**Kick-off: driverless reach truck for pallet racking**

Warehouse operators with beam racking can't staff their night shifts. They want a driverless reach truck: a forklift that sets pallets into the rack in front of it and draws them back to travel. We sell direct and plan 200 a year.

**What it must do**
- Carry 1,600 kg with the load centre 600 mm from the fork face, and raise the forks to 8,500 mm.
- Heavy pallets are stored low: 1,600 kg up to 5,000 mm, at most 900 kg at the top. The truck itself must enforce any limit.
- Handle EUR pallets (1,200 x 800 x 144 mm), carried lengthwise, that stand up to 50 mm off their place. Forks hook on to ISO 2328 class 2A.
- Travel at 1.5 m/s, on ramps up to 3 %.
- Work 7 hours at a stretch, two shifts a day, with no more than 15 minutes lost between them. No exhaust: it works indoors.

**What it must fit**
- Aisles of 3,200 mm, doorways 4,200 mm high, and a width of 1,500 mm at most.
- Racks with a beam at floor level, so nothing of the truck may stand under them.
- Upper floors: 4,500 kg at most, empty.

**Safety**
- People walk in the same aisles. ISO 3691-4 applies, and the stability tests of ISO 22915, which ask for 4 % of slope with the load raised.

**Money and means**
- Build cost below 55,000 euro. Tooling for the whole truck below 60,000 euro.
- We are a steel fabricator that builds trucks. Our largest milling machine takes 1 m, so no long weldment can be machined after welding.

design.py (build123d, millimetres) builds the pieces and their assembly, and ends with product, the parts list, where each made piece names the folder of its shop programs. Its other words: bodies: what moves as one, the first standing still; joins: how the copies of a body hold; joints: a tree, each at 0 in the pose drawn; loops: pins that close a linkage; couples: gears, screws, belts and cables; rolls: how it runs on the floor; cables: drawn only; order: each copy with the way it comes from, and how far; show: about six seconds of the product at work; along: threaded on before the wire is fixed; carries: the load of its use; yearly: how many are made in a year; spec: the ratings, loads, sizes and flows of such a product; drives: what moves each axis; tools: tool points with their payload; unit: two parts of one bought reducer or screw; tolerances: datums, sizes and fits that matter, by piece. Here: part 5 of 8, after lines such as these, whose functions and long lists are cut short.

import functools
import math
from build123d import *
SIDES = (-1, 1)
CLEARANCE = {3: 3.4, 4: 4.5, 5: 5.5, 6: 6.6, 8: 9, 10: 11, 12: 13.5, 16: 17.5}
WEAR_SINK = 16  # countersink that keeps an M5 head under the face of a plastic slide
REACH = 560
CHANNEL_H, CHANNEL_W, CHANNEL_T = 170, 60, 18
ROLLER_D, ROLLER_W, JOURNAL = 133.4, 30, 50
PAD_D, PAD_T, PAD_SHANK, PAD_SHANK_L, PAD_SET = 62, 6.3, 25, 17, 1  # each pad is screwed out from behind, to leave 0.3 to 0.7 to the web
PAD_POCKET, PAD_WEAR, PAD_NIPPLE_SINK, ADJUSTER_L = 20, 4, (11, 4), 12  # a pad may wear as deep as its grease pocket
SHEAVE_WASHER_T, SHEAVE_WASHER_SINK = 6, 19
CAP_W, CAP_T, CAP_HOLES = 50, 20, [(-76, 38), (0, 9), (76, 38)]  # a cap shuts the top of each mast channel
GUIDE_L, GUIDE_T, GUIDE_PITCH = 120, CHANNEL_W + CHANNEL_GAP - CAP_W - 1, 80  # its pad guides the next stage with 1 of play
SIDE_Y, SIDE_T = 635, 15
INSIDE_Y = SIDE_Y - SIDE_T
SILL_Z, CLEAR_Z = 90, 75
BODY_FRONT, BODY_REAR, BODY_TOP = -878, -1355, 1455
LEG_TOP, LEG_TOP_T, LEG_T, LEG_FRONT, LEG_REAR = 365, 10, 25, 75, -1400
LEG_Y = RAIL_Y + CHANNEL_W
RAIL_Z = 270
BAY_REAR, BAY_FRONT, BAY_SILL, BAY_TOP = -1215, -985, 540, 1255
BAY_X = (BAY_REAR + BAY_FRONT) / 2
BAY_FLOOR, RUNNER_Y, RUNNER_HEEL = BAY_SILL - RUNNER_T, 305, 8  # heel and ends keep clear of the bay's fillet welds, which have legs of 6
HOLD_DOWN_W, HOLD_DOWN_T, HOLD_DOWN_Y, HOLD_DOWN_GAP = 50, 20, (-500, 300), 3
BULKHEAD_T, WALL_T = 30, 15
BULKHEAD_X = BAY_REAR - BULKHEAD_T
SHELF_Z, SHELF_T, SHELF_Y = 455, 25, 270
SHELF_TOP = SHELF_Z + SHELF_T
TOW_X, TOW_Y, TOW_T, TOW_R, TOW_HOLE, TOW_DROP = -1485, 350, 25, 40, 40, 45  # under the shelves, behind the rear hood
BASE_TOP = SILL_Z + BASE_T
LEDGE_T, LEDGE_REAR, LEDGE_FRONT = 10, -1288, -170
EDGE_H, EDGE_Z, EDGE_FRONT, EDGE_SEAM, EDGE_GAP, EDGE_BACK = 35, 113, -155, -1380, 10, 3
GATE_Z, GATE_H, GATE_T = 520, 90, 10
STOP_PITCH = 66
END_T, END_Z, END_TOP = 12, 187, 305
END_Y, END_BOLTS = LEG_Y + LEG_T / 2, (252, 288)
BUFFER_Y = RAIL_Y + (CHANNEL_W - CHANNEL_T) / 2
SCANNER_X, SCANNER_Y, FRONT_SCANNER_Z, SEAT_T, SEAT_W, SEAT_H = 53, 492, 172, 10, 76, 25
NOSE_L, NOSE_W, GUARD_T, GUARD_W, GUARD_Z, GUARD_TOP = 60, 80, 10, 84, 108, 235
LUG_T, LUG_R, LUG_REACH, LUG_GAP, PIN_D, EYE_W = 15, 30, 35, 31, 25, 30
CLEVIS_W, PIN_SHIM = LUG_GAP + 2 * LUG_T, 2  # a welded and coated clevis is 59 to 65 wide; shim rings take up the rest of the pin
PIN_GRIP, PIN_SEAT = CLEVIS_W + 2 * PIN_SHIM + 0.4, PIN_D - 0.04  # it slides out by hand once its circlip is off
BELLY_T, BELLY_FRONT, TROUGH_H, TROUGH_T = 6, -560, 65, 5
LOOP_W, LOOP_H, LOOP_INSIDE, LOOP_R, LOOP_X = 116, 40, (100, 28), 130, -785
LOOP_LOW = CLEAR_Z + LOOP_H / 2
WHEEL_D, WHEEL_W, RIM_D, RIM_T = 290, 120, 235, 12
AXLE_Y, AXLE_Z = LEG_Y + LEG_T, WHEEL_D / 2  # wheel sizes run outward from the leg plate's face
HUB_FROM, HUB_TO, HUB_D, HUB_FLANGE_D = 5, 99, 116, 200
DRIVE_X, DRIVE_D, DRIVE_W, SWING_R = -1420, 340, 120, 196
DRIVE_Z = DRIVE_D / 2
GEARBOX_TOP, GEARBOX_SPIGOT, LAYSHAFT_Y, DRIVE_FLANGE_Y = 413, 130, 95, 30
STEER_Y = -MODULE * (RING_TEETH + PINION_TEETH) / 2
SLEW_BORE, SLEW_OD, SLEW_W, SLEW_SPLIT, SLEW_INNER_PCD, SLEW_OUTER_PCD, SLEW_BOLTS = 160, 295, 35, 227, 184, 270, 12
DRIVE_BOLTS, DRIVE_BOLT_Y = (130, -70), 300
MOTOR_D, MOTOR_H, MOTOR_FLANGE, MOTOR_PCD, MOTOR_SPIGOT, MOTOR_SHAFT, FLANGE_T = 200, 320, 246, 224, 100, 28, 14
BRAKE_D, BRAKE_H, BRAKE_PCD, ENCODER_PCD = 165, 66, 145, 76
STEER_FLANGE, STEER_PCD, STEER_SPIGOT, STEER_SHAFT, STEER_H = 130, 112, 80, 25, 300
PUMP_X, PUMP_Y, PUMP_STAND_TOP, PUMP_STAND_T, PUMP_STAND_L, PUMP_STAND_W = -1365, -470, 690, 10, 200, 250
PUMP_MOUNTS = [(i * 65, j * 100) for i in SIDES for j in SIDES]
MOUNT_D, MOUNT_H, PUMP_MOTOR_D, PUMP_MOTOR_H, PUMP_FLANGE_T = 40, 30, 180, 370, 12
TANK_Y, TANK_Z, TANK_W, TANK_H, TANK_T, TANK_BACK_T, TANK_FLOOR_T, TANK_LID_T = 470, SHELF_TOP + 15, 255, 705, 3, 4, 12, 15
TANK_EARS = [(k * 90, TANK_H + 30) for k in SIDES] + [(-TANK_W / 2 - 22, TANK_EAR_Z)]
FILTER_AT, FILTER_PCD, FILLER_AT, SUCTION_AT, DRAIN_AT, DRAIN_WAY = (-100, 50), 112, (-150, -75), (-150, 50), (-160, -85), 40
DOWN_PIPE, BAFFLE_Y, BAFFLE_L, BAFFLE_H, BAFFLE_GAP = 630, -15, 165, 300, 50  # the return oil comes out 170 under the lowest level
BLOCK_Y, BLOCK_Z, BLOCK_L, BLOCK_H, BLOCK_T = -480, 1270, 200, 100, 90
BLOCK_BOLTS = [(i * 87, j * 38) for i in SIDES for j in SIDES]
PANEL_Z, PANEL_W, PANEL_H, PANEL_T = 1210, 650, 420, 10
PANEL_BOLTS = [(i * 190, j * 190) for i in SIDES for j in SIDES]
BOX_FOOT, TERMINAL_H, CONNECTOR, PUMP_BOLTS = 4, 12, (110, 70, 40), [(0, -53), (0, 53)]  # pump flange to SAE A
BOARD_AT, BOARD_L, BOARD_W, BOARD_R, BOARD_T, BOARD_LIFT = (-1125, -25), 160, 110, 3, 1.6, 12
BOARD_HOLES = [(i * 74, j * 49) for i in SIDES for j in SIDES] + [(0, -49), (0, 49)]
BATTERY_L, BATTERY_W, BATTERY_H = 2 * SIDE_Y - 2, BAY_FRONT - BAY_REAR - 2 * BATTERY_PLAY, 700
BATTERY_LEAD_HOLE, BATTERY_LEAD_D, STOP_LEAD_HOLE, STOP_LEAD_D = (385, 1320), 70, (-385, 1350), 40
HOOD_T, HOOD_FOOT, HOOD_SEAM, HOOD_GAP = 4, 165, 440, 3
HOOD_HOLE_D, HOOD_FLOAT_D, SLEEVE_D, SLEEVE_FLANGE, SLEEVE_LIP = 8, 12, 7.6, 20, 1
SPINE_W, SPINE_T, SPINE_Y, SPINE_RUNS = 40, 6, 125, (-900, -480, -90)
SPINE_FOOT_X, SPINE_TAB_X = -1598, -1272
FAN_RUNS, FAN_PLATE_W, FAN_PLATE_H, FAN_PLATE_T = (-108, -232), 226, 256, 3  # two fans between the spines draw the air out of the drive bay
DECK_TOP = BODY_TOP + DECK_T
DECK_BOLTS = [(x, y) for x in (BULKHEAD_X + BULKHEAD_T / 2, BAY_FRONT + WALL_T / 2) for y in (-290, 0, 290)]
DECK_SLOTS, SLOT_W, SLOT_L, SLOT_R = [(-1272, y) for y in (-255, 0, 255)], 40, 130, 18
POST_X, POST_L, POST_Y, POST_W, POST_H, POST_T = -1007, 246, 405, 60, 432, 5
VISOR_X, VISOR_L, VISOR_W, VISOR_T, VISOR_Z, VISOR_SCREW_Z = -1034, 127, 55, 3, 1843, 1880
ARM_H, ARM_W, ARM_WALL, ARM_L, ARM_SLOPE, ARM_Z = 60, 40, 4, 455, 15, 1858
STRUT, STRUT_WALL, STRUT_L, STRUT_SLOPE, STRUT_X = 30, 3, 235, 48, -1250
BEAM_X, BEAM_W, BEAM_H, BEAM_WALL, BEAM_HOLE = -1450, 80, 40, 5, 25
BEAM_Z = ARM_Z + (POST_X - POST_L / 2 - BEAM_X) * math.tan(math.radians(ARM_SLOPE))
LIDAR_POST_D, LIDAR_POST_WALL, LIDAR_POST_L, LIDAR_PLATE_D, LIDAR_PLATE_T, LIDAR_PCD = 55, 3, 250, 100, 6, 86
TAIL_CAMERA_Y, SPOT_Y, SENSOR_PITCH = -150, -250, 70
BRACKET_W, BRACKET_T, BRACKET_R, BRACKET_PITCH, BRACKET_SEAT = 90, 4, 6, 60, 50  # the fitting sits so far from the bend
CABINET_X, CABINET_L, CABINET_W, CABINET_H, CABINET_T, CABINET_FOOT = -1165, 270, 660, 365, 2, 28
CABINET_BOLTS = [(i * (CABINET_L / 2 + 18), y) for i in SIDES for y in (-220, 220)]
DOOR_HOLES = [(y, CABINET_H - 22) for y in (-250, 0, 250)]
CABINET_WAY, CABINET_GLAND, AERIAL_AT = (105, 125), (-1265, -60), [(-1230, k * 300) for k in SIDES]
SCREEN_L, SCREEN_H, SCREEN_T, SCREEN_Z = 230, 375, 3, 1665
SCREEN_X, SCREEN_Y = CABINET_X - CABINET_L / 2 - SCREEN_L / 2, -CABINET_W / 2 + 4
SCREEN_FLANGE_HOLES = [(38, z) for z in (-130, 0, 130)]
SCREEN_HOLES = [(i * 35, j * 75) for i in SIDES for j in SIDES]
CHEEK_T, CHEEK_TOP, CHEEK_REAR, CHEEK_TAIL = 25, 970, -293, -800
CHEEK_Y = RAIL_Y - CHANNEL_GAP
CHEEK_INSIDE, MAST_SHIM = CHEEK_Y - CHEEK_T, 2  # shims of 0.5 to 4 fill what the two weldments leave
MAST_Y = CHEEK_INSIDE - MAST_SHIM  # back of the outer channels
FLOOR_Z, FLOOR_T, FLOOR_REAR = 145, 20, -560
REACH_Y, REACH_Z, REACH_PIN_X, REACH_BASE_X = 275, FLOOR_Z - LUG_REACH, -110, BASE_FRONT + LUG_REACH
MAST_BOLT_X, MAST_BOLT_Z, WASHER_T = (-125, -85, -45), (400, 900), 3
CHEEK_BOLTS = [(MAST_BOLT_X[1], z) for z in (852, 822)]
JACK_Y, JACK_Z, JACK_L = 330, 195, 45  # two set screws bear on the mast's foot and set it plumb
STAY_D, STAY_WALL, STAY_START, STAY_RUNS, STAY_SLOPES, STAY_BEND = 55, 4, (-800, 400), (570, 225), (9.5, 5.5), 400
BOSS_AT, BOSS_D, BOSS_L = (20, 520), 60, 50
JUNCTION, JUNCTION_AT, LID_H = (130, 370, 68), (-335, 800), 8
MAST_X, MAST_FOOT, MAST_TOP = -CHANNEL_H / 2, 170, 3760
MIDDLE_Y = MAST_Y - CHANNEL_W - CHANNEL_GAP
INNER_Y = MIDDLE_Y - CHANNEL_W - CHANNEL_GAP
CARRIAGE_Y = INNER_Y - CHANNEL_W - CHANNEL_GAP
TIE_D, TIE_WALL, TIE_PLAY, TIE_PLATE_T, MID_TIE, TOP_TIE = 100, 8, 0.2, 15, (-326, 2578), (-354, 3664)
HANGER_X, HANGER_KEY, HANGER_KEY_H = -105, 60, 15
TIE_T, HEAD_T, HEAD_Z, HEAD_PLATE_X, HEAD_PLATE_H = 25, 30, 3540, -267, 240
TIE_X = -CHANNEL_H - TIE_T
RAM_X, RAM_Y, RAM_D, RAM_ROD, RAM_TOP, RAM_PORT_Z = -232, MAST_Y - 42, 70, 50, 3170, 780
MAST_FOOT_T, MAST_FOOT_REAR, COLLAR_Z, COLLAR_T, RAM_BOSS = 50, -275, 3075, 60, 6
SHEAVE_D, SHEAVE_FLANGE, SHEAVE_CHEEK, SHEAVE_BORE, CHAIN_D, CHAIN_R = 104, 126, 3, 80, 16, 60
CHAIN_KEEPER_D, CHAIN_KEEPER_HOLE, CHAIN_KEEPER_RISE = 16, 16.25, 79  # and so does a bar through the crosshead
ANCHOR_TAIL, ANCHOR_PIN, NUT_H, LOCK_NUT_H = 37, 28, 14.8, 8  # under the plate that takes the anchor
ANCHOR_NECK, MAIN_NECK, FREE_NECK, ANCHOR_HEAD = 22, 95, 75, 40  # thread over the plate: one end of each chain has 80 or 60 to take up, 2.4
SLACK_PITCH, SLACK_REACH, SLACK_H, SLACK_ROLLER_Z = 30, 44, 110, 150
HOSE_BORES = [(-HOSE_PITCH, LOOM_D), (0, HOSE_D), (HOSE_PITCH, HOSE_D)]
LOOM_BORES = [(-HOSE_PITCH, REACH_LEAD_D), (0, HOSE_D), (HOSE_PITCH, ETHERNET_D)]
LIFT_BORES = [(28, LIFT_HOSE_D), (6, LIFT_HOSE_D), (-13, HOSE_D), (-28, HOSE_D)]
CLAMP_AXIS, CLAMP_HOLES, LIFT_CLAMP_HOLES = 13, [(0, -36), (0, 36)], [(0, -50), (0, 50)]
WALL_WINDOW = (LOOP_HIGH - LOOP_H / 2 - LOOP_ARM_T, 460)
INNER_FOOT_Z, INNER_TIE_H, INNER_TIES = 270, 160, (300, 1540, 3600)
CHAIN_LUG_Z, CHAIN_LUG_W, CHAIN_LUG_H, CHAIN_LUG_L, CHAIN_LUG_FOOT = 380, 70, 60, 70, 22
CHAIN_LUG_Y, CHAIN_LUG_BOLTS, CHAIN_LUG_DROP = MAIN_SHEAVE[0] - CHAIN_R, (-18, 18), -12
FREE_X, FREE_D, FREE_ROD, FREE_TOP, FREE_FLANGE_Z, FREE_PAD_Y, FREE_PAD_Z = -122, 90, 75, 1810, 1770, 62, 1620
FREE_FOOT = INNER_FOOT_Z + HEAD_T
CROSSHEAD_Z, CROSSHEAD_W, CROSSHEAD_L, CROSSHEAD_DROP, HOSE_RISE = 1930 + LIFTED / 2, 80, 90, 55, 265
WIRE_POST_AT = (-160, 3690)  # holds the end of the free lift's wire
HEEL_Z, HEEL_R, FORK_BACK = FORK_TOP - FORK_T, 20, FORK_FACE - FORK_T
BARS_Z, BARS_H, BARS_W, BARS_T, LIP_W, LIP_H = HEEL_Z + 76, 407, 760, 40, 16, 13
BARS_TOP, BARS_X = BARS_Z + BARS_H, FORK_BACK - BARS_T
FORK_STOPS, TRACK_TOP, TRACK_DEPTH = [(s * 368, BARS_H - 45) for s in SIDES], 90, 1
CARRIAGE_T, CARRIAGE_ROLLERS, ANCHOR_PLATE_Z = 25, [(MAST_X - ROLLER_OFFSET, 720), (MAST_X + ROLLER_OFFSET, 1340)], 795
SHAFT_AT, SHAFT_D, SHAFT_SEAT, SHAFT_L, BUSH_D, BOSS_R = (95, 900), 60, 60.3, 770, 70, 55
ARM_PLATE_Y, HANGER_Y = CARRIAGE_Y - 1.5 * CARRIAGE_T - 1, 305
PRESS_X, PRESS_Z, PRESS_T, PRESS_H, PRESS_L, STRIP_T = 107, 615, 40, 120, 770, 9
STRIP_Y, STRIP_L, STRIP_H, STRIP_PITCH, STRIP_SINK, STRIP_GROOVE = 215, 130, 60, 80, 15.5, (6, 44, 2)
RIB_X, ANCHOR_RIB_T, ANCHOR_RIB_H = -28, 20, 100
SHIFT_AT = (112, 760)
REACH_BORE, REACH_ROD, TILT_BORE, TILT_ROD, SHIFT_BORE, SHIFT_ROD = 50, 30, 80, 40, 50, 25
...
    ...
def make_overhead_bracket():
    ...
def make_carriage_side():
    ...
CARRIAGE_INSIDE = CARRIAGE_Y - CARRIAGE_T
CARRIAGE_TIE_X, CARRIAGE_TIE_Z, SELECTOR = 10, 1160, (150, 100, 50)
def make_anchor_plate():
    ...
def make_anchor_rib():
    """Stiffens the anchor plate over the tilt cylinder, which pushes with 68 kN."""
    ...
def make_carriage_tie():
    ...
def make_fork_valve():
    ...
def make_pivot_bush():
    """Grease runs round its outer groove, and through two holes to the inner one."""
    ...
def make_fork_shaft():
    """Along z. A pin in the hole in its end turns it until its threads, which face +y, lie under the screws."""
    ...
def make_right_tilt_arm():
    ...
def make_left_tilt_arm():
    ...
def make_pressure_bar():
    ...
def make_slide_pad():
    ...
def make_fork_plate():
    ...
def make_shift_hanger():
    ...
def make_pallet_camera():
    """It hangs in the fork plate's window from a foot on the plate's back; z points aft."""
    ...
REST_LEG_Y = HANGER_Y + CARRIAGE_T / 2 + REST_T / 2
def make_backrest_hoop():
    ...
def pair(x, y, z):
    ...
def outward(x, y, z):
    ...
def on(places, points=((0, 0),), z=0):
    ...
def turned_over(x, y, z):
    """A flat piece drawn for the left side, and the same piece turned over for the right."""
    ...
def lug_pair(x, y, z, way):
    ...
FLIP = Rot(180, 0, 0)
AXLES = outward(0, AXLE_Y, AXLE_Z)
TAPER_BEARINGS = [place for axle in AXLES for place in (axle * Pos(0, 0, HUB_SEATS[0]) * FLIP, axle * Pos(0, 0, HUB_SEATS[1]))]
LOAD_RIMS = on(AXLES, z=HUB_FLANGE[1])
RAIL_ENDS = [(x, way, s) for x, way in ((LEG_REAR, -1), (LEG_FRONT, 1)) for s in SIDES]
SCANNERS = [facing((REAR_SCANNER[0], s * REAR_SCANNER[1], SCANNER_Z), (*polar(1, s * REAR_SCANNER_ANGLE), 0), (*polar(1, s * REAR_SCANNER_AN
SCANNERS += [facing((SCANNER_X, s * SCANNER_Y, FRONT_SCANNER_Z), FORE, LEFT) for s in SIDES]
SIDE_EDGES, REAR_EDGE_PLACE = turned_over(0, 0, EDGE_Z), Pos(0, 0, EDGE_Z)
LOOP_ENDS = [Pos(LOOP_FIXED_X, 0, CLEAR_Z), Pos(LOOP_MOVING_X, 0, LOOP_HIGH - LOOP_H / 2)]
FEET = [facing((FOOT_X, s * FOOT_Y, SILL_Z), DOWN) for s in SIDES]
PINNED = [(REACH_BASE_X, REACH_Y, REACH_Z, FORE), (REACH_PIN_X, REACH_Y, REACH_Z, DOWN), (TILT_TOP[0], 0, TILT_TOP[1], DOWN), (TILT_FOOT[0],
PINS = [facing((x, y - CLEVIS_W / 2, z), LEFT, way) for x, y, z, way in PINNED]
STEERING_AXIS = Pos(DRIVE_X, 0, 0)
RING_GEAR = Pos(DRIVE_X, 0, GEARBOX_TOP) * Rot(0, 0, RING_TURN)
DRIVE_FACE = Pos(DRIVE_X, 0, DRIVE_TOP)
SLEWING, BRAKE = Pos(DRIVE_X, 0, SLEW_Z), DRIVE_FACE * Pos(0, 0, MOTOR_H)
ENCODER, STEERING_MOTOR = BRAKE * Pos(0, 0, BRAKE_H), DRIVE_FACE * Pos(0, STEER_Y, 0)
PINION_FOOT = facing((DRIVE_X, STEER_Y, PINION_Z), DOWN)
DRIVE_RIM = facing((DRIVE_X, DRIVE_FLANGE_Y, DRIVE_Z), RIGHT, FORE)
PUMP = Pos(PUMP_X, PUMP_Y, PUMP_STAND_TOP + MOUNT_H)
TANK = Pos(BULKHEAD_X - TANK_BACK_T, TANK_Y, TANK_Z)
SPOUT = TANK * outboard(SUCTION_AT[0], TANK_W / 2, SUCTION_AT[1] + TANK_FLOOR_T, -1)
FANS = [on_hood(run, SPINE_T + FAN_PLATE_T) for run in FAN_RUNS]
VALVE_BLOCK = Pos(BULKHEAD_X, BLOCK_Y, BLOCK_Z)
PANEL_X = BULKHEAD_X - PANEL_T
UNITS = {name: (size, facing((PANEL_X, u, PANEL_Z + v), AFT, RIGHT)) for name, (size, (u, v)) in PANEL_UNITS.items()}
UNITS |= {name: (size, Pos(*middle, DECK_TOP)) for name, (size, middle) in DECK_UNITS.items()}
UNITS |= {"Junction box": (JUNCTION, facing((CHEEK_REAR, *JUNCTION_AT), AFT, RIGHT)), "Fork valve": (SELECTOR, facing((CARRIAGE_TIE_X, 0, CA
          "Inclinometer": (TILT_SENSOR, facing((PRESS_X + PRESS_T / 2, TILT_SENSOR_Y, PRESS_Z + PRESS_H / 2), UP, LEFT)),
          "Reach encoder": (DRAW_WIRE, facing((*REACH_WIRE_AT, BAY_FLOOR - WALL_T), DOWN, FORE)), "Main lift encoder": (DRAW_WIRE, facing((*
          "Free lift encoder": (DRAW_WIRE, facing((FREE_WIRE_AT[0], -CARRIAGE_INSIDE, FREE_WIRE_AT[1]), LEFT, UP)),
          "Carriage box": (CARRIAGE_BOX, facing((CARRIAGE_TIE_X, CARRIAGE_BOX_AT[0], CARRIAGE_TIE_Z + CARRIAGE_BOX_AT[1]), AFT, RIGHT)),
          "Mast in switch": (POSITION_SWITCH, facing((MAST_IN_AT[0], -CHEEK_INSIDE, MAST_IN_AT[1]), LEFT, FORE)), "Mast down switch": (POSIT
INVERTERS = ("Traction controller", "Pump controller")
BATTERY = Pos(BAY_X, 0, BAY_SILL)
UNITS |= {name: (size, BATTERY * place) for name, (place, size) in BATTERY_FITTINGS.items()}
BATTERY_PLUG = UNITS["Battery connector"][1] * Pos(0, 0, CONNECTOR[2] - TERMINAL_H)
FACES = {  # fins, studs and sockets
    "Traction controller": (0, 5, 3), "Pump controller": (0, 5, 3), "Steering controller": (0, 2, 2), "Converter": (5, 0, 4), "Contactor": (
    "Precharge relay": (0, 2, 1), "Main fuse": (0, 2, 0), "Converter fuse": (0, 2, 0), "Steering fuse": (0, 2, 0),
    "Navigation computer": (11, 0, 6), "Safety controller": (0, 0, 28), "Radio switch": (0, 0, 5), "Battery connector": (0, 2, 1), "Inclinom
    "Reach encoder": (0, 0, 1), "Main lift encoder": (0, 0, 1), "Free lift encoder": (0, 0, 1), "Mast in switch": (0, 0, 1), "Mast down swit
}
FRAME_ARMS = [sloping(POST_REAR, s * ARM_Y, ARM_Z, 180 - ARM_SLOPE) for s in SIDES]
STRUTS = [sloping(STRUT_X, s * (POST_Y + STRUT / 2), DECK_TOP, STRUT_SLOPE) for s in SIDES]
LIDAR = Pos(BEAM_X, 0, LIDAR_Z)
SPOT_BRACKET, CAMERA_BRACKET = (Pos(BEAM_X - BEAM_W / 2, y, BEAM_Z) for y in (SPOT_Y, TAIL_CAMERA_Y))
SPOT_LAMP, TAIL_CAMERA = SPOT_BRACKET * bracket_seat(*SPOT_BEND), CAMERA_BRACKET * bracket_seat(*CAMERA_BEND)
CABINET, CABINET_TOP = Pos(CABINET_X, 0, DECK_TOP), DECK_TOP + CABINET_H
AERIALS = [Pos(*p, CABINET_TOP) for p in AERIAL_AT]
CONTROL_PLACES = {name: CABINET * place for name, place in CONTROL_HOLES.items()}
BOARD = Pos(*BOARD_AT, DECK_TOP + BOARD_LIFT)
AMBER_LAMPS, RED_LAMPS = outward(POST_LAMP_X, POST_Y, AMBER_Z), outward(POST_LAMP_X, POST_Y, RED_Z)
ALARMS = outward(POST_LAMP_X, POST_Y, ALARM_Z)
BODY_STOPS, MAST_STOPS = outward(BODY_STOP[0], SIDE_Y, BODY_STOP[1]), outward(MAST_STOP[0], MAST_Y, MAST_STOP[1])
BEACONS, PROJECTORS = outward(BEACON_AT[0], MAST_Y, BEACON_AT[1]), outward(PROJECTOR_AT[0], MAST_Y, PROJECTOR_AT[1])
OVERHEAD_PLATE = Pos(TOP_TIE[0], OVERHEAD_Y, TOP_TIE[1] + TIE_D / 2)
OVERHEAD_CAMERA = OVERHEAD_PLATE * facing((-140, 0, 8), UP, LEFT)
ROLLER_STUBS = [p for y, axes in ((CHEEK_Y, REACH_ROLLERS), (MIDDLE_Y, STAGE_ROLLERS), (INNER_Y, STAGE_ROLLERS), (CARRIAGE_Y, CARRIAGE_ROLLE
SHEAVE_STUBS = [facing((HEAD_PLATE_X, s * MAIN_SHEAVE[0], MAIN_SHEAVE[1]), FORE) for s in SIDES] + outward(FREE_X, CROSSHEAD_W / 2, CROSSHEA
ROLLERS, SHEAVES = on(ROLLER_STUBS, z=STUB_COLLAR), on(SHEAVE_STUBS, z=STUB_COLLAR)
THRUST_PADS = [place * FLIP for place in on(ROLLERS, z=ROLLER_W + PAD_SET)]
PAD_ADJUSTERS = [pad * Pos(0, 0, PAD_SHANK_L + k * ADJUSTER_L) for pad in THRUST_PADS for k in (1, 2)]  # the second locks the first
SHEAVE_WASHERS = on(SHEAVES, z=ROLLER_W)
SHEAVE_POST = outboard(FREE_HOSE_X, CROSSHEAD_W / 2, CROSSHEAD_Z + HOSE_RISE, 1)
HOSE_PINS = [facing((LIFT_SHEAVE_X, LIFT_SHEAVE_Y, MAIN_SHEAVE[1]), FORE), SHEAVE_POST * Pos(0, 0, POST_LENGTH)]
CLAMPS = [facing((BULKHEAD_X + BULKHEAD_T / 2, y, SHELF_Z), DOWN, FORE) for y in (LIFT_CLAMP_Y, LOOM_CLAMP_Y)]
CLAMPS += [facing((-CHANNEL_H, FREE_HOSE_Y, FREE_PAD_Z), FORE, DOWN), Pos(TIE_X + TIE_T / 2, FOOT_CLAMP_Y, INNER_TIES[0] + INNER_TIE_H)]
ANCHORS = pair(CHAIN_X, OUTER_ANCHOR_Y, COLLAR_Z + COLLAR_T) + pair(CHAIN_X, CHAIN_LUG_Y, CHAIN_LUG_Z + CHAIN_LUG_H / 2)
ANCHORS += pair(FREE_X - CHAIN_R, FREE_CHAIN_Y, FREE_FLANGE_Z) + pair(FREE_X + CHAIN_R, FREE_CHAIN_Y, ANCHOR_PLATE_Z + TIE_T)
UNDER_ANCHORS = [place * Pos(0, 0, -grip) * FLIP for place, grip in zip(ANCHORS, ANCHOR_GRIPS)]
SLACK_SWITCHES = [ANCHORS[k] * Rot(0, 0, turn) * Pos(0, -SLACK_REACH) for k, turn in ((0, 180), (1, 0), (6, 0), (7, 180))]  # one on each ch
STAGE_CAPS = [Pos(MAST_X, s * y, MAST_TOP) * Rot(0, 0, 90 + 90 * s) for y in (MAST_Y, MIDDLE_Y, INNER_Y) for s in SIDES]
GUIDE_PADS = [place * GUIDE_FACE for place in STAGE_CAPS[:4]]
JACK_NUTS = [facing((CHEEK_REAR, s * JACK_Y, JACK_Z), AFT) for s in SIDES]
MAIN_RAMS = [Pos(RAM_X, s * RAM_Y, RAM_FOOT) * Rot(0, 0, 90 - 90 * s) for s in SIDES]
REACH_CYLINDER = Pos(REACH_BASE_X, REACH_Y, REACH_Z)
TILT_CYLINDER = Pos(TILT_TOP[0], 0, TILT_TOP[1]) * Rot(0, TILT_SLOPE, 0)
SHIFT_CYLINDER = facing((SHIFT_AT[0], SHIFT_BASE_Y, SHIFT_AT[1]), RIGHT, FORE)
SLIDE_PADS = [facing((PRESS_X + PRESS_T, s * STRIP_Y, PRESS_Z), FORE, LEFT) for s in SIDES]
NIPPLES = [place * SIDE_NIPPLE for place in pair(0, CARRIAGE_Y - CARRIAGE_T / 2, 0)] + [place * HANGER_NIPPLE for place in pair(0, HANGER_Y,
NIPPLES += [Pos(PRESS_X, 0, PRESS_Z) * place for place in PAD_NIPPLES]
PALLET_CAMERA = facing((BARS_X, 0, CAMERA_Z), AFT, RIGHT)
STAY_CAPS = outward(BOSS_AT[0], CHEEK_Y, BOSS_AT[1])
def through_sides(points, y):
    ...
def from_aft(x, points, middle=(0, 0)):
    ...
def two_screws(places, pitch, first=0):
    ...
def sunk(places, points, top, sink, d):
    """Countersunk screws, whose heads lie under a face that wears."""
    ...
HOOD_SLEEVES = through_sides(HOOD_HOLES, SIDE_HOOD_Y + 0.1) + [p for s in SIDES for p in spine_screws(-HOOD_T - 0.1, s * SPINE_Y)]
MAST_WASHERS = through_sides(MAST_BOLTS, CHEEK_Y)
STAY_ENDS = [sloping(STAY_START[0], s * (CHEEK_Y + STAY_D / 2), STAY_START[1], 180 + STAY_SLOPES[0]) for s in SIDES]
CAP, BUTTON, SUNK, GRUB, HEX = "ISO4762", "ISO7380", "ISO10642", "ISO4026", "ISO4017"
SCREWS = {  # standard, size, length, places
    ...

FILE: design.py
    "Inner ring screw": (CAP, 10, 70, on([SLEWING], circle_of(SLEW_INNER_PCD, SLEW_BOLTS, 15), SLEW_W - 11)),
    "Outer ring screw": (CAP, 10, 50, on([DRIVE_FACE], circle_of(SLEW_OUTER_PCD, SLEW_BOLTS, 15))),
    "Drive plate screw": (CAP, 16, 55, on([DRIVE_FACE], [(x, s * DRIVE_BOLT_Y) for s in SIDES for x in DRIVE_BOLTS])),
    "Motor screw": (CAP, 8, 35, on([DRIVE_FACE], circle_of(MOTOR_PCD, 4), FLANGE_T) + on([STEERING_MOTOR], circle_of(STEER_PCD, 4, 45), FLANGE_T)),
    "Brake screw": (CAP, 8, 80, on([BRAKE], circle_of(BRAKE_PCD, 3), BRAKE_H)),
    "Encoder screw": (CAP, 5, 12, two_screws([ENCODER], ENCODER_PCD)),
    "Pinion screw": (CAP, 8, 20, on([PINION_FOOT], z=3)),
    "Home mark screw": (HEX, 8, 16, [RING_GEAR * HOME_MARK]),
    "Pump screw": (CAP, 8, 20, on([PUMP], PUMP_MOUNTS, PUMP_FLANGE_T)),
    "Pump flange screw": (CAP, 10, 25, [PUMP * facing((*p, -12), DOWN) for p in PUMP_BOLTS]),
    "Clamp screw": (CAP, 6, 35, on(CLAMPS[:1], LIFT_CLAMP_HOLES, 2 * CLAMP_AXIS) + on(CLAMPS[1:], CLAMP_HOLES, 2 * CLAMP_AXIS)),
    "Tank screw": (CAP, 8, 20, from_aft(BULKHEAD_X - TANK_BACK_T, TANK_EARS, (TANK_Y, TANK_Z))),
    "Filter screw": (CAP, 6, 16, on([TANK], circle_of(FILTER_PCD, 4, 45, FILTER_AT), TANK_H + 8)),
    "Valve block screw": (CAP, 8, 110, from_aft(BULKHEAD_X - BLOCK_T, BLOCK_BOLTS, (BLOCK_Y, BLOCK_Z))),
    "Panel screw": (CAP, 8, 20, from_aft(PANEL_X, PANEL_BOLTS, (0, PANEL_Z))),
    "Unit screw": (CAP, 5, 12, [p for size, place in UNITS.values() for p in on([place], box_holes(size), BOX_FOOT)]),
    "Deck screw": (CAP, 6, 20, [Pos(*p, DECK_TOP) for p in DECK_BOLTS]),
    "Spine screw": (BUTTON, 6, 16, pair(SPINE_FOOT_X, SPINE_Y, BASE_TOP + SPINE_T) + pair(SPINE_TAB_X, SPINE_Y, DECK_TOP)),
    "Fan screw": (CAP, 4, 12, [place * FLIP for place in on(FANS, FAN_HOLES, -FAN_PLATE_T)]),
    "Hood screw": (BUTTON, 6, 12, on(HOOD_SLEEVES, z=SLEEVE_LIP)),
    "Cabinet screw": (BUTTON, 6, 10, on([CABINET], CABINET_BOLTS, CABINET_T)),
    "Door screw": (BUTTON, 5, 10, [CABINET * facing((CABINET_L / 2, *p), FORE) for p in DOOR_HOLES]),
    "Screen screw": (BUTTON, 5, 10, from_aft(CABINET_X - CABINET_L / 2 - SCREEN_T, SCREEN_FLANGE_HOLES, (SCREEN_Y, SCREEN_Z)) + [outboard(SCREEN_X + x, -SCREEN_Y, SCREEN_Z + z, -1) for x, z in SCREEN_HOLES]),
    "Board screw": (CAP, 3, 6, on([BOARD], BOARD_HOLES, BOARD_T)),
    "Lidar screw": (CAP, 5, 10, on([LIDAR], circle_of(LIDAR_PCD, 3), BOX_FOOT)),
    "Bracket screw": (CAP, 5, 10, [place * facing((-BRACKET_T, k * BRACKET_PITCH / 2, 0), AFT) for place in (SPOT_BRACKET, CAMERA_BRACKET) for k in SIDES]),
    "Visor screw": (BUTTON, 8, 10, outward(VISOR_X, POST_Y + VISOR_T, VISOR_SCREW_Z)),
    "Frame fitting screw": (CAP, 5, 10, two_screws([TAIL_CAMERA, SPOT_LAMP], SENSOR_PITCH) + two_screws(AMBER_LAMPS, AMBER_PITCH) + two_screws(RED_LAMPS, RED_PITCH)
                            + two_screws(ALARMS, ALARM_PITCH) + two_screws(BODY_STOPS, STOP_PITCH)),
    "Mast fitting screw": (CAP, 5, 12, through_sides(MAST_FITTING_HOLES, MAST_Y + BOX_FOOT) + two_screws([OVERHEAD_CAMERA], SENSOR_PITCH)),
    "Camera screw": (CAP, 5, 12, two_screws([PALLET_CAMERA], SENSOR_PITCH)),
    "Stub screw": (SUNK, 8, 20, sunk(SHEAVE_WASHERS, [(0, 0)], SHEAVE_WASHER_T, SHEAVE_WASHER_SINK, 8)),
    "Stay screw": (CAP, 12, 70, on(STAY_CAPS, z=BOSS_L)),
    "Mast screw": (CAP, 16, 45, on(MAST_WASHERS, z=WASHER_T)),
    "Cheek screw": (CAP, 12, 40, through_sides(CHEEK_BOLTS, CHEEK_Y)),
    "Jack screw": (GRUB, 16, JACK_L, [facing((MAST_FOOT_REAR - JACK_L, s * JACK_Y, JACK_Z), AFT) for s in SIDES]),
    "Stage cap screw": (CAP, 8, 35, on(STAGE_CAPS, CAP_HOLES, CAP_T)),
    "Guide screw": (SUNK, 5, 25, sunk(GUIDE_PADS, circle_of(GUIDE_PITCH, 2), GUIDE_T, WEAR_SINK, 5)),
    "Slack switch screw": (CAP, 5, 12, two_screws(SLACK_SWITCHES, SLACK_PITCH)),
    "Rod screw": (CAP, 16, 55, pair(RAM_X, RAM_Y, HEAD_Z + HEAD_T)),
    "Ram foot screw": (CAP, 16, 50, [facing((FREE_X, 0, INNER_FOOT_Z), DOWN)]),
    "Ram pad screw": (CAP, 10, 50, [Pos(FREE_X, 0, FREE_FOOT) * p for p in FREE_PAD_HOLES]),
    "Chain lug screw": (CAP, 16, 45, [facing((-CHANNEL_H, s * CHAIN_LUG_Y + y, CHAIN_LUG_Z + CHAIN_LUG_DROP), FORE) for s in SIDES for y in CHAIN_LUG_BOLTS]),
    "Shaft screw": (CAP, 12, 45, pair(SHAFT_AT[0], ARM_PLATE_Y, SHAFT_AT[1] + 50)),
    "Shift cylinder screw": (CAP, 12, 45, [outboard(SHIFT_AT[0], SHIFT_BASE_Y + CARRIAGE_T, SHIFT_AT[1], 1), outboard(SHIFT_AT[0], HANGER_Y + CARRIAGE_T / 2, SHIFT_AT[1], -1)]),
    "Pad screw": (SUNK, 6, 20, sunk(SLIDE_PADS, circle_of(STRIP_PITCH, 2), STRIP_T, STRIP_SINK, 6)),
    "Backrest screw": (CAP, 12, 30, through_sides([(REST_X, z) for z in REST_BOLTS], REST_LEG_Y + REST_T / 2)),
    "Fork stop screw": (CAP, 12, 20, [facing((FORK_BACK, y, BARS_Z + z), FORE) for y, z in FORK_STOPS]),
}


def at(places, piece):
    return [place * piece for place in places]


def screws(name):
    standard, d, length, places = SCREWS[name]
    return at(places, make_screw(standard, d, length))


def unit(name):
    size, place = UNITS[name]
    return place * make_box(size, *FACES[name])


if __name__ == "__main__":
    assembly = Compound(children=[
        *at(pair(0, SIDE_Y - SIDE_T / 2, 0), make_side_plate()),  # Side plate
        *at(pair(0, END_Y, 0), make_leg_plate()),  # Leg plate
        *at(pair(0, (AXLE_Y + INSIDE_Y) / 2, 0), make_leg_top()),  # Leg top
        *at(pair((LEDGE_REAR + LEDGE_FRONT) / 2, (AXLE_Y + INSIDE_Y) / 2, BASE_TOP), make_ledge()),  # Ledge
        Pos(0, 0, CLEAR_Z) * make_belly_plate(),  # Belly plate-1
        *at(pair((BAY_REAR + TROUGH_FRONT) / 2, LOOP_W / 2 + 1 + TROUGH_T / 2, CLEAR_Z), make_trough_side()),  # Trough side
        Pos(LOOP_X, 0, LOOP_LOW + LOOP_R) * make_energy_chain_bend(),  # Energy chain bend-1
        *at(LOOP_ENDS, make_energy_chain_end()),  # Energy chain end
        *at([facing(((LEG_FRONT + LEG_REAR) / 2, s * LEG_Y, RAIL_Z), (s, 0, 0), UP) for s in SIDES], make_reach_rail()),  # Reach rail
        Pos(BULKHEAD_X, 0, 0) * make_bulkhead(),  # Bulkhead-1
        Pos(BAY_FRONT, 0, 0) * make_front_wall(),  # Front wall-1
        Pos(BAY_X, 0, BAY_FLOOR - WALL_T) * make_battery_floor(),  # Battery floor-1
        *at(RUNNERS, make_battery_runner()),  # Battery runner
        *at([Pos(BAY_X, y, BAY_SILL + BATTERY_H + HOLD_DOWN_GAP) for y in HOLD_DOWN_Y], make_hold_down_bar()),  # Hold-down bar
        Pos(0, 0, SILL_Z) * make_rear_base(),  # Rear base-1
        *at(turned_over(0, 0, SHELF_Z + SHELF_T / 2), make_drive_shelf()),  # Drive shelf
        *at(pair(TOW_X, TOW_Y, SHELF_Z), make_tow_eye()),  # Tow eye
        *at([p for pin in PINNED for p in lug_pair(*pin)], make_cylinder_lug()),  # Cylinder lug
        *at(PINS, make_cylinder_pin()),  # Cylinder pin
        *at([pin * Pos(0, 0, CLEVIS_W + k * PIN_SHIM) for pin in PINS for k in (0, 1)], ring(PIN_D, 35, 0, PIN_SHIM)),  # Pin shim
        *at(on(PINS, z=PIN_GRIP + 0.05), make_circlip_ring()),  # Circlip
        *at([Pos(LEG_REAR - END_T / 2, 0, 0) * Rot(0, 0, 90 - 90 * s) for s in SIDES], make_rail_end()),  # Rail end
        *at([Pos(LEG_FRONT + NOSE_L / 2, 0, 0) * Rot(0, 0, 90 - 90 * s) for s in SIDES], make_leg_nose()),  # Leg nose
        *at(pair(LEG_FRONT + NOSE_L, SCANNER_Y, 0), make_scanner_guard()),  # Scanner guard
        *at([facing((x, s * BUFFER_Y, RAIL_Z), (-way, 0, 0)) for x, way, s in RAIL_ENDS], make_rail_buffer()),  # Rail buffer
        *at(SCANNERS[:2], make_scanner_hanger()),  # Scanner hanger
        *at(SCANNERS[2:], make_scanner_seat()),  # Scanner seat
        *at(SCANNERS, make_scanner()),  # Safety scanner
        *at(SCANNERS, make_scanner_window()),  # Safety scanner window
        *at(FEET, make_anti_tip_foot()),  # Anti-tip foot
        *at(SIDE_EDGES, safety_edge(EDGE_RAIL, SIDE_EDGE, side_edge_screws(EDGE_BACK + 1))),  # Side edge rail
        *at(SIDE_EDGES, safety_edge(EDGE_RUBBER, SIDE_EDGE)),  # Side safety edge
        REAR_EDGE_PLACE * safety_edge(EDGE_RAIL, REAR_EDGE, rear_edge_screws(EDGE_BACK + 1)),  # Rear edge rail-1
        REAR_EDGE_PLACE * safety_edge(EDGE_RUBBER, REAR_EDGE),  # Rear safety edge-1
        *at(AXLES, make_stub_axle()),  # Stub axle
        *at(AXLES, make_wheel_hub()),  # Wheel hub
        *at(TAPER_BEARINGS, make_taper_outer_ring()),  # Wheel bearing outer ring
        *at(TAPER_BEARINGS, make_taper_inner_ring()),  # Wheel bearing inner ring
        *at(AXLES, make_bearing_spacer()),  # Bearing spacer
        *at(AXLES, ring(60, TAPER_OD, HUB_FROM + 1, HUB_FROM + 9)),  # Wheel seal
        *at(on(AXLES, z=BEARING_BACKS[1]), make_axle_nut()),  # Axle nut
        *at(on(AXLES, z=HUB_TO), make_hub_cap()),  # Hub cap
        *at(LOAD_RIMS, wheel_rim(RIM_D, *LOAD_RIM_SPAN)),  # Load wheel rim
        *at(LOAD_RIMS, wheel_tyre(RIM_D, WHEEL_D, *LOAD_RIM_SPAN)),  # Load wheel tyre
        Pos(DRIVE_X, 0, SHELF_TOP) * make_drive_plate(),  # Drive plate-1
        SLEWING * make_slewing_outer_ring(),  # Slewing bearing outer ring-1
        SLEWING * make_slewing_inner_ring(),  # Slewing bearing inner ring-1
        RING_GEAR * make_ring_gear(),  # Ring gear-1
        STEERING_AXIS * make_gearbox_housing(),  # Gearbox housing-1
        STEERING_AXIS * make_gearbox_input(),  # Gearbox input-1
        Pos(DRIVE_X, LAYSHAFT_Y, 0) * make_gearbox_layshaft(),  # Gearbox layshaft-1
        facing((DRIVE_X, 0, DRIVE_Z), LEFT, FORE) * make_gearbox_output(),  # Gearbox output-1
        DRIVE_RIM * wheel_rim(DRIVE_RIM_D, *DRIVE_RIM_SPAN),  # Drive wheel rim-1
        DRIVE_RIM * wheel_tyre(DRIVE_RIM_D, DRIVE_D, *DRIVE_RIM_SPAN),  # Drive wheel tyre-1
        DRIVE_FACE * make_traction_stator(),  # Traction motor stator-1
        DRIVE_FACE * make_traction_rotor(),  # Traction motor rotor-1
        BRAKE * make_brake_body(),  # Brake body-1
        BRAKE * make_brake_disc(),  # Brake disc-1
        BRAKE * make_brake_lever(),  # Brake release lever-1
        ENCODER * make_traction_encoder(),  # Traction encoder-1
        STEERING_MOTOR * make_steering_motor(),  # Steering motor-1
        STEERING_MOTOR * make_steering_output(),  # Steering motor shaft-1
        Pos(DRIVE_X, STEER_Y, PINION_Z) * make_steering_pinion(),  # Steering pinion-1
        PINION_FOOT * ring(CLEARANCE[8], 36, 0, 3),  # Pinion washer-1
        DRIVE_FACE * Pos(*HOME_SWITCH) * make_home_switch(),  # Steering home switch-1
        Pos(PUMP_X, PUMP_Y, PUMP_STAND_TOP) * make_pump_stand(),  # Pump stand-1
        *at([Pos(PUMP_X + k * (PUMP_STAND_L / 2 - PUMP_STAND_T), PUMP_Y, SHELF_TOP) for k in SIDES], make_pump_leg()),  # Pump leg
        *at(on([PUMP], PUMP_MOUNTS, -MOUNT_H), make_rubber_mount()),  # Pump mount
        PUMP * make_pump_motor(),  # Pump motor-1
        PUMP * make_gear_pump(),  # Gear pump-1
        TANK * make_tank_back(),  # Tank back-1
        TANK * make_tank_bottom(),  # Tank bottom-1
        TANK * Pos(0, BAFFLE_Y, TANK_FLOOR_T) * make_tank_baffle(),  # Tank baffle-1
        TANK * Pos(0, 0, TANK_FLOOR_T) * make_tank_shell(),  # Tank shell-1
        TANK * Pos(0, 0, TANK_H - TANK_LID_T) * make_tank_lid(),  # Tank lid-1
        SPOUT * make_suction_spout(),  # Suction spout-1
        TANK * facing((*DRAIN_AT, 0), DOWN) * make_drain_plug(),  # Drain plug-1
        TANK * Pos(*FILTER_AT, TANK_H) * make_return_filter(),  # Return filter-1
        TANK * Pos(*FILLER_AT, TANK_H) * make_filler_cap(),  # Filler cap-1
        VALVE_BLOCK * make_valve_block(),  # Valve block-1
        *at([VALVE_BLOCK * p for p in HOSE_PORTS], make_port_fitting()),  # Port fitting
        *at([VALVE_BLOCK * p for p in GAUGE_PORTS], make_pressure_sensor()),  # Pressure sensor
        Pos(PANEL_X, 0, PANEL_Z) * make_power_panel(),  # Power panel-1
        UNITS["Traction controller"][1] * make_inverter(*FACES["Traction controller"][1:]),  # Traction controller-1
        UNITS["Pump controller"][1] * make_inverter(*FACES["Pump controller"][1:]),  # Pump controller-1

        *at([UNITS[name][1] * place for name in INVERTERS for place in COOLER_FANS], make_cooler_fan()),  # Controller fan
        unit("Steering controller"),  # Steering controller-1
        unit("Converter"),  # Converter-1
        unit("Contactor"),  # Contactor-1
        unit("Safety contactor"),  # Safety contactor-1
        unit("Precharge relay"),  # Precharge relay-1
        unit("Main fuse"),  # Main fuse-1
        unit("Converter fuse"),  # Converter fuse-1
        unit("Steering fuse"),  # Steering fuse-1
        facing((BULKHEAD_X, *BATTERY_LEAD_HOLE), AFT) * cable_bushing(BATTERY_LEAD_D, BULKHEAD_T + 1, (-24, -16, -8)),  # Battery lead bushing-1
        facing((BULKHEAD_X, *STOP_LEAD_HOLE), AFT) * cable_bushing(STOP_LEAD_D, BULKHEAD_T + 1, (-24, -16, -8)),  # Stop lead bushing-1
        BATTERY * make_battery(),  # Battery-1
        UNITS["Battery display"][1] * make_battery_display(),  # Battery display-1
        UNITS["Charge socket"][1] * make_charge_socket(),  # Charge socket-1
        unit("Battery connector"),  # Battery connector-1
        BATTERY_PLUG * make_battery_plug(),  # Battery plug-1
        *at(pair(BAY_X, SIDE_Y + GATE_T / 2, GATE_Z), make_battery_gate()),  # Battery gate
        unit("Reach encoder"),  # Reach encoder-1
        make_right_hood(),  # Right hood-1
        make_left_hood(),  # Left hood-1
        make_rear_hood(),  # Rear hood-1
        *at(HOOD_SLEEVES, flanged_sleeve(6.2, SLEEVE_D, HOOD_T + 0.1, SLEEVE_FLANGE, SLEEVE_LIP)),  # Hood sleeve
        *at(pair(0, SPINE_Y, 0), make_hood_spine()),  # Hood spine
        on_hood(FAN_MIDDLE, SPINE_T) * make_fan_plate(),  # Fan plate-1
        *at(FANS, make_fan_frame()),  # Bay fan frame
        *at(FANS, make_fan_rotor()),  # Bay fan rotor
        *at(on(FANS, FAN_HOLES, FAN_FL), make_nut(3.2, 4, 7)),  # Fan nut
        Pos(0, 0, BODY_TOP) * make_deck(),  # Deck-1
        *at([Pos(*p, DECK_TOP) for p in DECK_SLOTS], make_slot_grommet()),  # Slot grommet
        Pos(POST_X, -POST_Y, DECK_TOP) * make_right_post(),  # Right post-1
        Pos(POST_X, POST_Y, DECK_TOP) * make_left_post(),  # Left post-1
        *at(pair(POST_X, POST_Y - POST_W / 2, DECK_TOP + POST_H), make_post_cap()),  # Post cap
        *at(FRAME_ARMS, make_frame_arm()),  # Frame arm
        *at(on(FRAME_ARMS, z=ARM_L), tube_plug(ARM_H, ARM_W, ARM_WALL)),  # Arm plug
        *at(STRUTS, make_frame_strut()),  # Frame strut
        *at(on(STRUTS, z=STRUT_L), tube_plug(STRUT, STRUT, STRUT_WALL)),  # Strut plug
        Pos(BEAM_X, 0, BEAM_Z) * make_frame_beam(),  # Frame beam-1
        facing((BEAM_X, 0, BEAM_Z - BEAM_H / 2), DOWN) * cable_bushing(BEAM_HOLE, BEAM_H + 2, (-BEAM_H + 2, -3.5)),  # Beam bushing-1
        Pos(BEAM_X, 0, BEAM_Z + BEAM_H / 2) * make_lidar_post(),  # Lidar post-1
        LIDAR * Pos(0, 0, -LIDAR_PLATE_T) * make_lidar_plate(),  # Lidar plate-1
        LIDAR * make_lidar(),  # Navigation lidar-1
        LIDAR * make_lidar_window(),  # Navigation lidar window-1
        *at([TAIL_CAMERA, OVERHEAD_CAMERA], make_camera()),  # Obstacle camera
        SPOT_LAMP * make_spot_lamp(),  # Spot lamp-1
        SPOT_BRACKET * sensor_bracket(*SPOT_BEND),  # Lamp bracket-1
        CAMERA_BRACKET * sensor_bracket(*CAMERA_BEND),  # Camera bracket-1
        *at(outward(VISOR_X, POST_Y, VISOR_Z), make_lamp_visor()),  # Lamp visor
        *at(AMBER_LAMPS, make_amber_lamp()),  # Amber lamp
        *at(RED_LAMPS, make_red_lamp()),  # Red lamp
        *at(ALARMS, make_voice_alarm()),  # Voice alarm
        *at(BODY_STOPS, make_stop_collar()),  # Emergency stop collar
        *at(on(BODY_STOPS, z=11), make_stop_head()),  # Emergency stop button
        CABINET * make_cabinet(),  # Cabinet-1
        *at(pair(CABINET_X, CABINET_W / 2 - 2 * CABINET_T, DECK_TOP), make_cabinet_end()),  # Cabinet end
        *at(on([CABINET * p for p in CABINET_HOLES], z=-CABINET_T), make_weld_nut()),  # Weld nut
        CABINET * make_cabinet_door(),  # Cabinet door-1
        CONTROL_PLACES["Key switch"] * make_key_switch(),  # Key switch-1
        CONTROL_PLACES["Mode switch"] * make_key_switch(),  # Mode switch-1
        CONTROL_PLACES["Reset button"] * make_reset_button(),  # Reset button-1
        CONTROL_PLACES["Pendant socket"] * make_pendant_socket(),  # Pendant socket-1
        *at(on(CONTROL_PLACES.values(), z=-CABINET_T - 5), make_key_switch_nut()),  # Key switch nut
        *at(AERIALS, make_aerial()),  # Aerial
        *at(on(AERIALS, z=-CABINET_T - 6), make_aerial_nut()),  # Aerial nut
        *at([Pos(*CABINET_GLAND, CABINET_TOP), *outward(CABINET_X + CABINET_WAY[0], CABINET_W / 2 - 1.5 * CABINET_T, DECK_TOP + CABINET_WAY[1])], make_grommet_grommet()),  # Grommet
        Pos(SCREEN_X, SCREEN_Y, SCREEN_Z) * make_screen_bracket(),  # Screen bracket-1
        facing((SCREEN_X, SCREEN_Y + SCREEN_T, SCREEN_Z), LEFT, AFT) * make_touch_screen(),  # Touch screen-1
        unit("Navigation computer"),  # Navigation computer-1
        unit("Safety controller"),  # Safety controller-1
        unit("Radio switch"),  # Radio switch-1
        BOARD * make_io_board(),  # Valve driver board-1
        *at(on([BOARD], BOARD_HOLES, -BOARD_LIFT), make_board_standoff()),  # Board standoff
        REACH_CYLINDER * eye_barrel(REACH_BORE + 10, REACH_BORE, REACH_ROD, 718, 60),  # Reach cylinder barrel-1
        REACH_CYLINDER * eye_rod(REACH_BORE, REACH_ROD, (REACH + REACH_SPARE + 48, 658 - REACH_SPARE), REACH_PIN_X - REACH_BASE_X),  # Reach cylinder rod-1
        *at(pair(0, CHEEK_Y - CHEEK_T / 2, 0), make_carriage_cheek()),  # Carriage cheek
        Pos(0, 0, FLOOR_Z) * make_carriage_floor(),  # Carriage floor-1
        Pos(CHEEK_REAR, 0, 0) * make_carriage_wall(),  # Carriage wall-1
        Pos(0, 0, WALL_WINDOW[0]) * make_energy_chain_arm(),  # Energy chain arm-1
        *at([place for z in MAST_BOLT_Z for place in pair(MAST_X, MAST_Y + MAST_SHIM / 2, z)], make_mast_shim()),  # Mast shim
        *at(pair(STAY_START[0], CHEEK_Y + STAY_D / 2, STAY_START[1]), make_carriage_stay()),  # Carriage stay
        *at(STAY_ENDS, round_plug(STAY_D, STAY_WALL)),  # Stay plug
        *at(STAY_CAPS, make_stay_boss()),  # Stay guard
        UNITS["Junction box"][1] * make_junction_box(JUNCTION, GLANDS["Junction box"]),  # Junction box-1
        unit("Mast in switch"),  # Mast in switch-1
        *at(ROLLER_STUBS, make_roller_stub()),  # Roller stub
        *at(ROLLERS, bearing_inner(90)),  # Roller inner ring
        *at(ROLLERS, bearing_outer(90, ROLLER_D, 2)),  # Roller outer ring
        *at(THRUST_PADS, make_thrust_pad()),  # Thrust pad
        *at(on(THRUST_PADS, z=PAD_SHANK_L - PAD_NIPPLE_SINK[1]), make_flush_nipple()),  # Pad nipple
        *at(PAD_ADJUSTERS, make_pad_adjuster()),  # Pad adjuster
        *at(SHEAVE_STUBS, make_sheave_stub()),  # Sheave stub
        *at(SHEAVE_WASHERS, make_sheave_washer()),  # Sheave washer
        *at(SHEAVES, bearing_inner(72)),  # Sheave bearing inner ring
        *at(SHEAVES, bearing_outer(72, SHEAVE_BORE, 1)),  # Sheave bearing outer ring
        *at(SHEAVES, make_chain_sheave()),  # Chain sheave
        HOSE_PINS[0] * Pos(0, 0, 0.25) * make_lift_hose_sheave(),  # Lift hose sheave-1
        HOSE_PINS[1] * Pos(0, 0, 0.25) * make_hose_sheave(),  # Hose sheave-1
        *at(HOSE_PINS, make_shoulder_screw()),  # Hose sheave screw
        SHEAVE_POST * make_sheave_post(),  # Sheave post-1
        CLAMPS[0] * hose_clamp(LIFT_BORES, LIFT_CLAMP_HOLES),  # Lift hose clamp-1
        CLAMPS[1] * hose_clamp(LOOM_BORES, CLAMP_HOLES),  # Loom clamp-1
        *at(CLAMPS[2:], hose_clamp(HOSE_BORES, CLAMP_HOLES)),  # Hose clamp
        *at(ANCHORS[:2], make_chain_anchor(COLLAR_T, MAIN_NECK)),  # Long chain anchor
        *at(ANCHORS[2:6], make_chain_anchor(TIE_T, ANCHOR_NECK)),  # Chain anchor
        *at(ANCHORS[6:], make_chain_anchor(TIE_T, FREE_NECK)),  # Carriage chain anchor
        *at([place for both_faces in zip(ANCHORS, UNDER_ANCHORS) for place in both_faces], make_nut(NUT_H)),  # Anchor nut
        *at(on(UNDER_ANCHORS, z=NUT_H) + JACK_NUTS, make_nut(LOCK_NUT_H)),  # Lock nut
        *at([place * facing((0, SPRING_PIN_L / 2, ANCHOR_PIN), LEFT) for place in UNDER_ANCHORS], make_spring_pin_pin()),  # Anchor pin
        *at(SLACK_SWITCHES, make_slack_switch()),  # Slack chain switch
        Pos(MAST_X, -MAST_Y, MAST_FOOT) * make_right_outer_channel(),  # Right outer channel-1
        Pos(MAST_X, MAST_Y, MAST_FOOT) * Rot(0, 0, 180) * make_left_outer_channel(),  # Left outer channel-1
        *at([Pos(MAST_X, -y, MAST_FOOT) for y in (MIDDLE_Y, INNER_Y)], make_right_stage_channel()),  # Right stage channel
        *at([Pos(MAST_X, y, MAST_FOOT) * Rot(0, 0, 180) for y in (MIDDLE_Y, INNER_Y)], make_left_stage_channel()),  # Left stage channel
        *at(STAGE_CAPS, make_stage_cap()),  # Stage cap
        *at(GUIDE_PADS, make_guide_pad()),  # Guide pad
        *at(pair(0, MAST_Y + TIE_PLATE_T / 2, 0), make_top_tie_plate()),  # Top tie plate
        *at(pair(0, MAST_Y + TIE_PLATE_T / 2, 0), make_mid_tie_plate()),  # Mid tie plate
        *at([facing((x, 0, z), LEFT) for x, z in (MID_TIE, TOP_TIE)], make_tie_tube()),  # Tie tube
        *at(through_sides((MID_TIE, TOP_TIE), TIE_HALF - 10), make_tie_cap()),  # Tie cap
        *at(pair(HANGER_X, MAST_Y + CHEEK_T / 2, CHEEK_TOP), make_mast_hanger()),  # Mast hanger
        Pos(0, 0, MAST_FOOT) * make_mast_foot(),  # Mast foot-1
        *at(turned_over(0, 0, COLLAR_Z + COLLAR_T / 2), make_ram_collar()),  # Ram collar
        OVERHEAD_PLATE * make_overhead_bracket(),  # Overhead bracket-1
        *at(MAIN_RAMS, make_main_ram()),  # Main ram barrel
        *at(MAIN_RAMS, make_main_rod()),  # Main ram rod
        *at([ram * RAM_PORTS[0] for ram in MAIN_RAMS], make_burst_valve()),  # Hose burst valve
        *at([ram * RAM_PORTS[1] for ram in MAIN_RAMS], make_test_coupling()),  # Test coupling
        unit("Main lift encoder"),  # Main lift encoder-1
        unit("Mast down switch"),  # Mast down switch-1
        *at(BEACONS, make_beacon_base()),  # Beacon base
        *at(BEACONS, make_beacon_dome()),  # Beacon dome
        *at(PROJECTORS, make_line_projector()),  # Line projector
        *at(MAST_STOPS, make_stop_station()),  # Emergency stop station
        *at(on(MAST_STOPS, z=52), make_stop_head()),  # Emergency stop station button
        Pos(TIE_X, 0, MAST_FOOT) * make_middle_foot(),  # Middle foot-1
        Pos(0, 0, HEAD_Z) * make_middle_head(),  # Middle head-1
        Pos(HEAD_PLATE_X - TIE_T, 0, 0) * make_sheave_plate(),  # Sheave plate-1
        Pos(0, 0, INNER_FOOT_Z) * make_inner_foot(),  # Inner foot-1
        Pos(TIE_X, 0, INNER_TIES[0]) * make_lower_tie(),  # Lower tie-1
        Pos(TIE_X, 0, INNER_TIES[1]) * make_ram_tie(),  # Ram tie-1
        Pos(TIE_X, 0, INNER_TIES[2]) * make_upper_tie(),  # Upper tie-1
        *at(pair(TIE_X, CHAIN_LUG_Y, CHAIN_LUG_Z), make_chain_lug()),  # Chain lug
        Pos(FREE_X, 0, FREE_FOOT) * make_free_ram(),  # Free ram barrel-1
        Pos(FREE_X, 0, CROSSHEAD_Z - CROSSHEAD_DROP) * make_free_rod(),  # Free ram rod-1
        Pos(FREE_X, 0, CROSSHEAD_Z) * make_crosshead(),  # Crosshead-1
        Pos(FREE_X, 0, CROSSHEAD_Z + CHAIN_KEEPER_RISE) * make_chain_keeper(),  # Chain keeper-1
        unit("Free lift encoder"),  # Free lift encoder-1
        facing((-CHANNEL_H, *WIRE_POST_AT), FORE) * make_wire_post(),  # Wire post-1
        *at(pair(0, CARRIAGE_Y - CARRIAGE_T / 2, 0), make_carriage_side()),  # Fork carriage side
        Pos(0, 0, ANCHOR_PLATE_Z) * make_anchor_plate(),  # Anchor plate-1
        Pos(RIB_X, 0, ANCHOR_PLATE_Z + TIE_T) * make_anchor_rib(),  # Anchor rib-1
        Pos(CARRIAGE_TIE_X, 0, CARRIAGE_TIE_Z) * make_carriage_tie(),  # Fork carriage tie-1
        UNITS["Fork valve"][1] * make_fork_valve(),  # Fork valve-1
        UNITS["Carriage box"][1] * make_junction_box(CARRIAGE_BOX, GLANDS["Carriage box"]),  # Carriage box-1
        *at([p for y in (CARRIAGE_INSIDE, HANGER_Y - CARRIAGE_T / 2) for p in outward(SHAFT_AT[0], y, SHAFT_AT[1])], make_pivot_bush()),  # Pivot bush
        TILT_CYLINDER * eye_barrel(TILT_BORE + 15, TILT_BORE, TILT_ROD, 132, 22),  # Tilt cylinder barrel-1
        TILT_CYLINDER * eye_rod(TILT_BORE, TILT_ROD, (48 - TILT_STROKE[0], 110 - TILT_STROKE[1]), TILT_LENGTH),  # Tilt cylinder rod-1
        facing((SHAFT_AT[0], 0, SHAFT_AT[1]), RIGHT, FORE) * make_fork_shaft(),  # Fork shaft-1
        Pos(0, -ARM_PLATE_Y, 0) * make_right_tilt_arm(),  # Right tilt arm-1
        Pos(0, ARM_PLATE_Y, 0) * make_left_tilt_arm(),  # Left tilt arm-1
        Pos(PRESS_X, 0, PRESS_Z) * make_pressure_bar(),  # Pressure bar-1
        *at(SLIDE_PADS, make_slide_pad()),  # Slide pad
        *at(NIPPLES, make_nipple_nipple()),  # Grease nipple
        unit("Inclinometer"),  # Inclinometer-1
        SHIFT_CYLINDER * make_shift_barrel(),  # Shift cylinder barrel-1
        SHIFT_CYLINDER * make_shift_rod(),  # Shift cylinder rod-1
        Pos(BARS_X, 0, BARS_Z) * make_fork_plate(),  # Fork plate-1
        *at(pair(0, HANGER_Y, 0), make_shift_hanger()),  # Shift hanger
        PALLET_CAMERA * make_pallet_camera(),  # Pallet camera-1
        Pos(REST_X, 0, 0) * make_backrest_hoop(),  # Backrest hoop-1
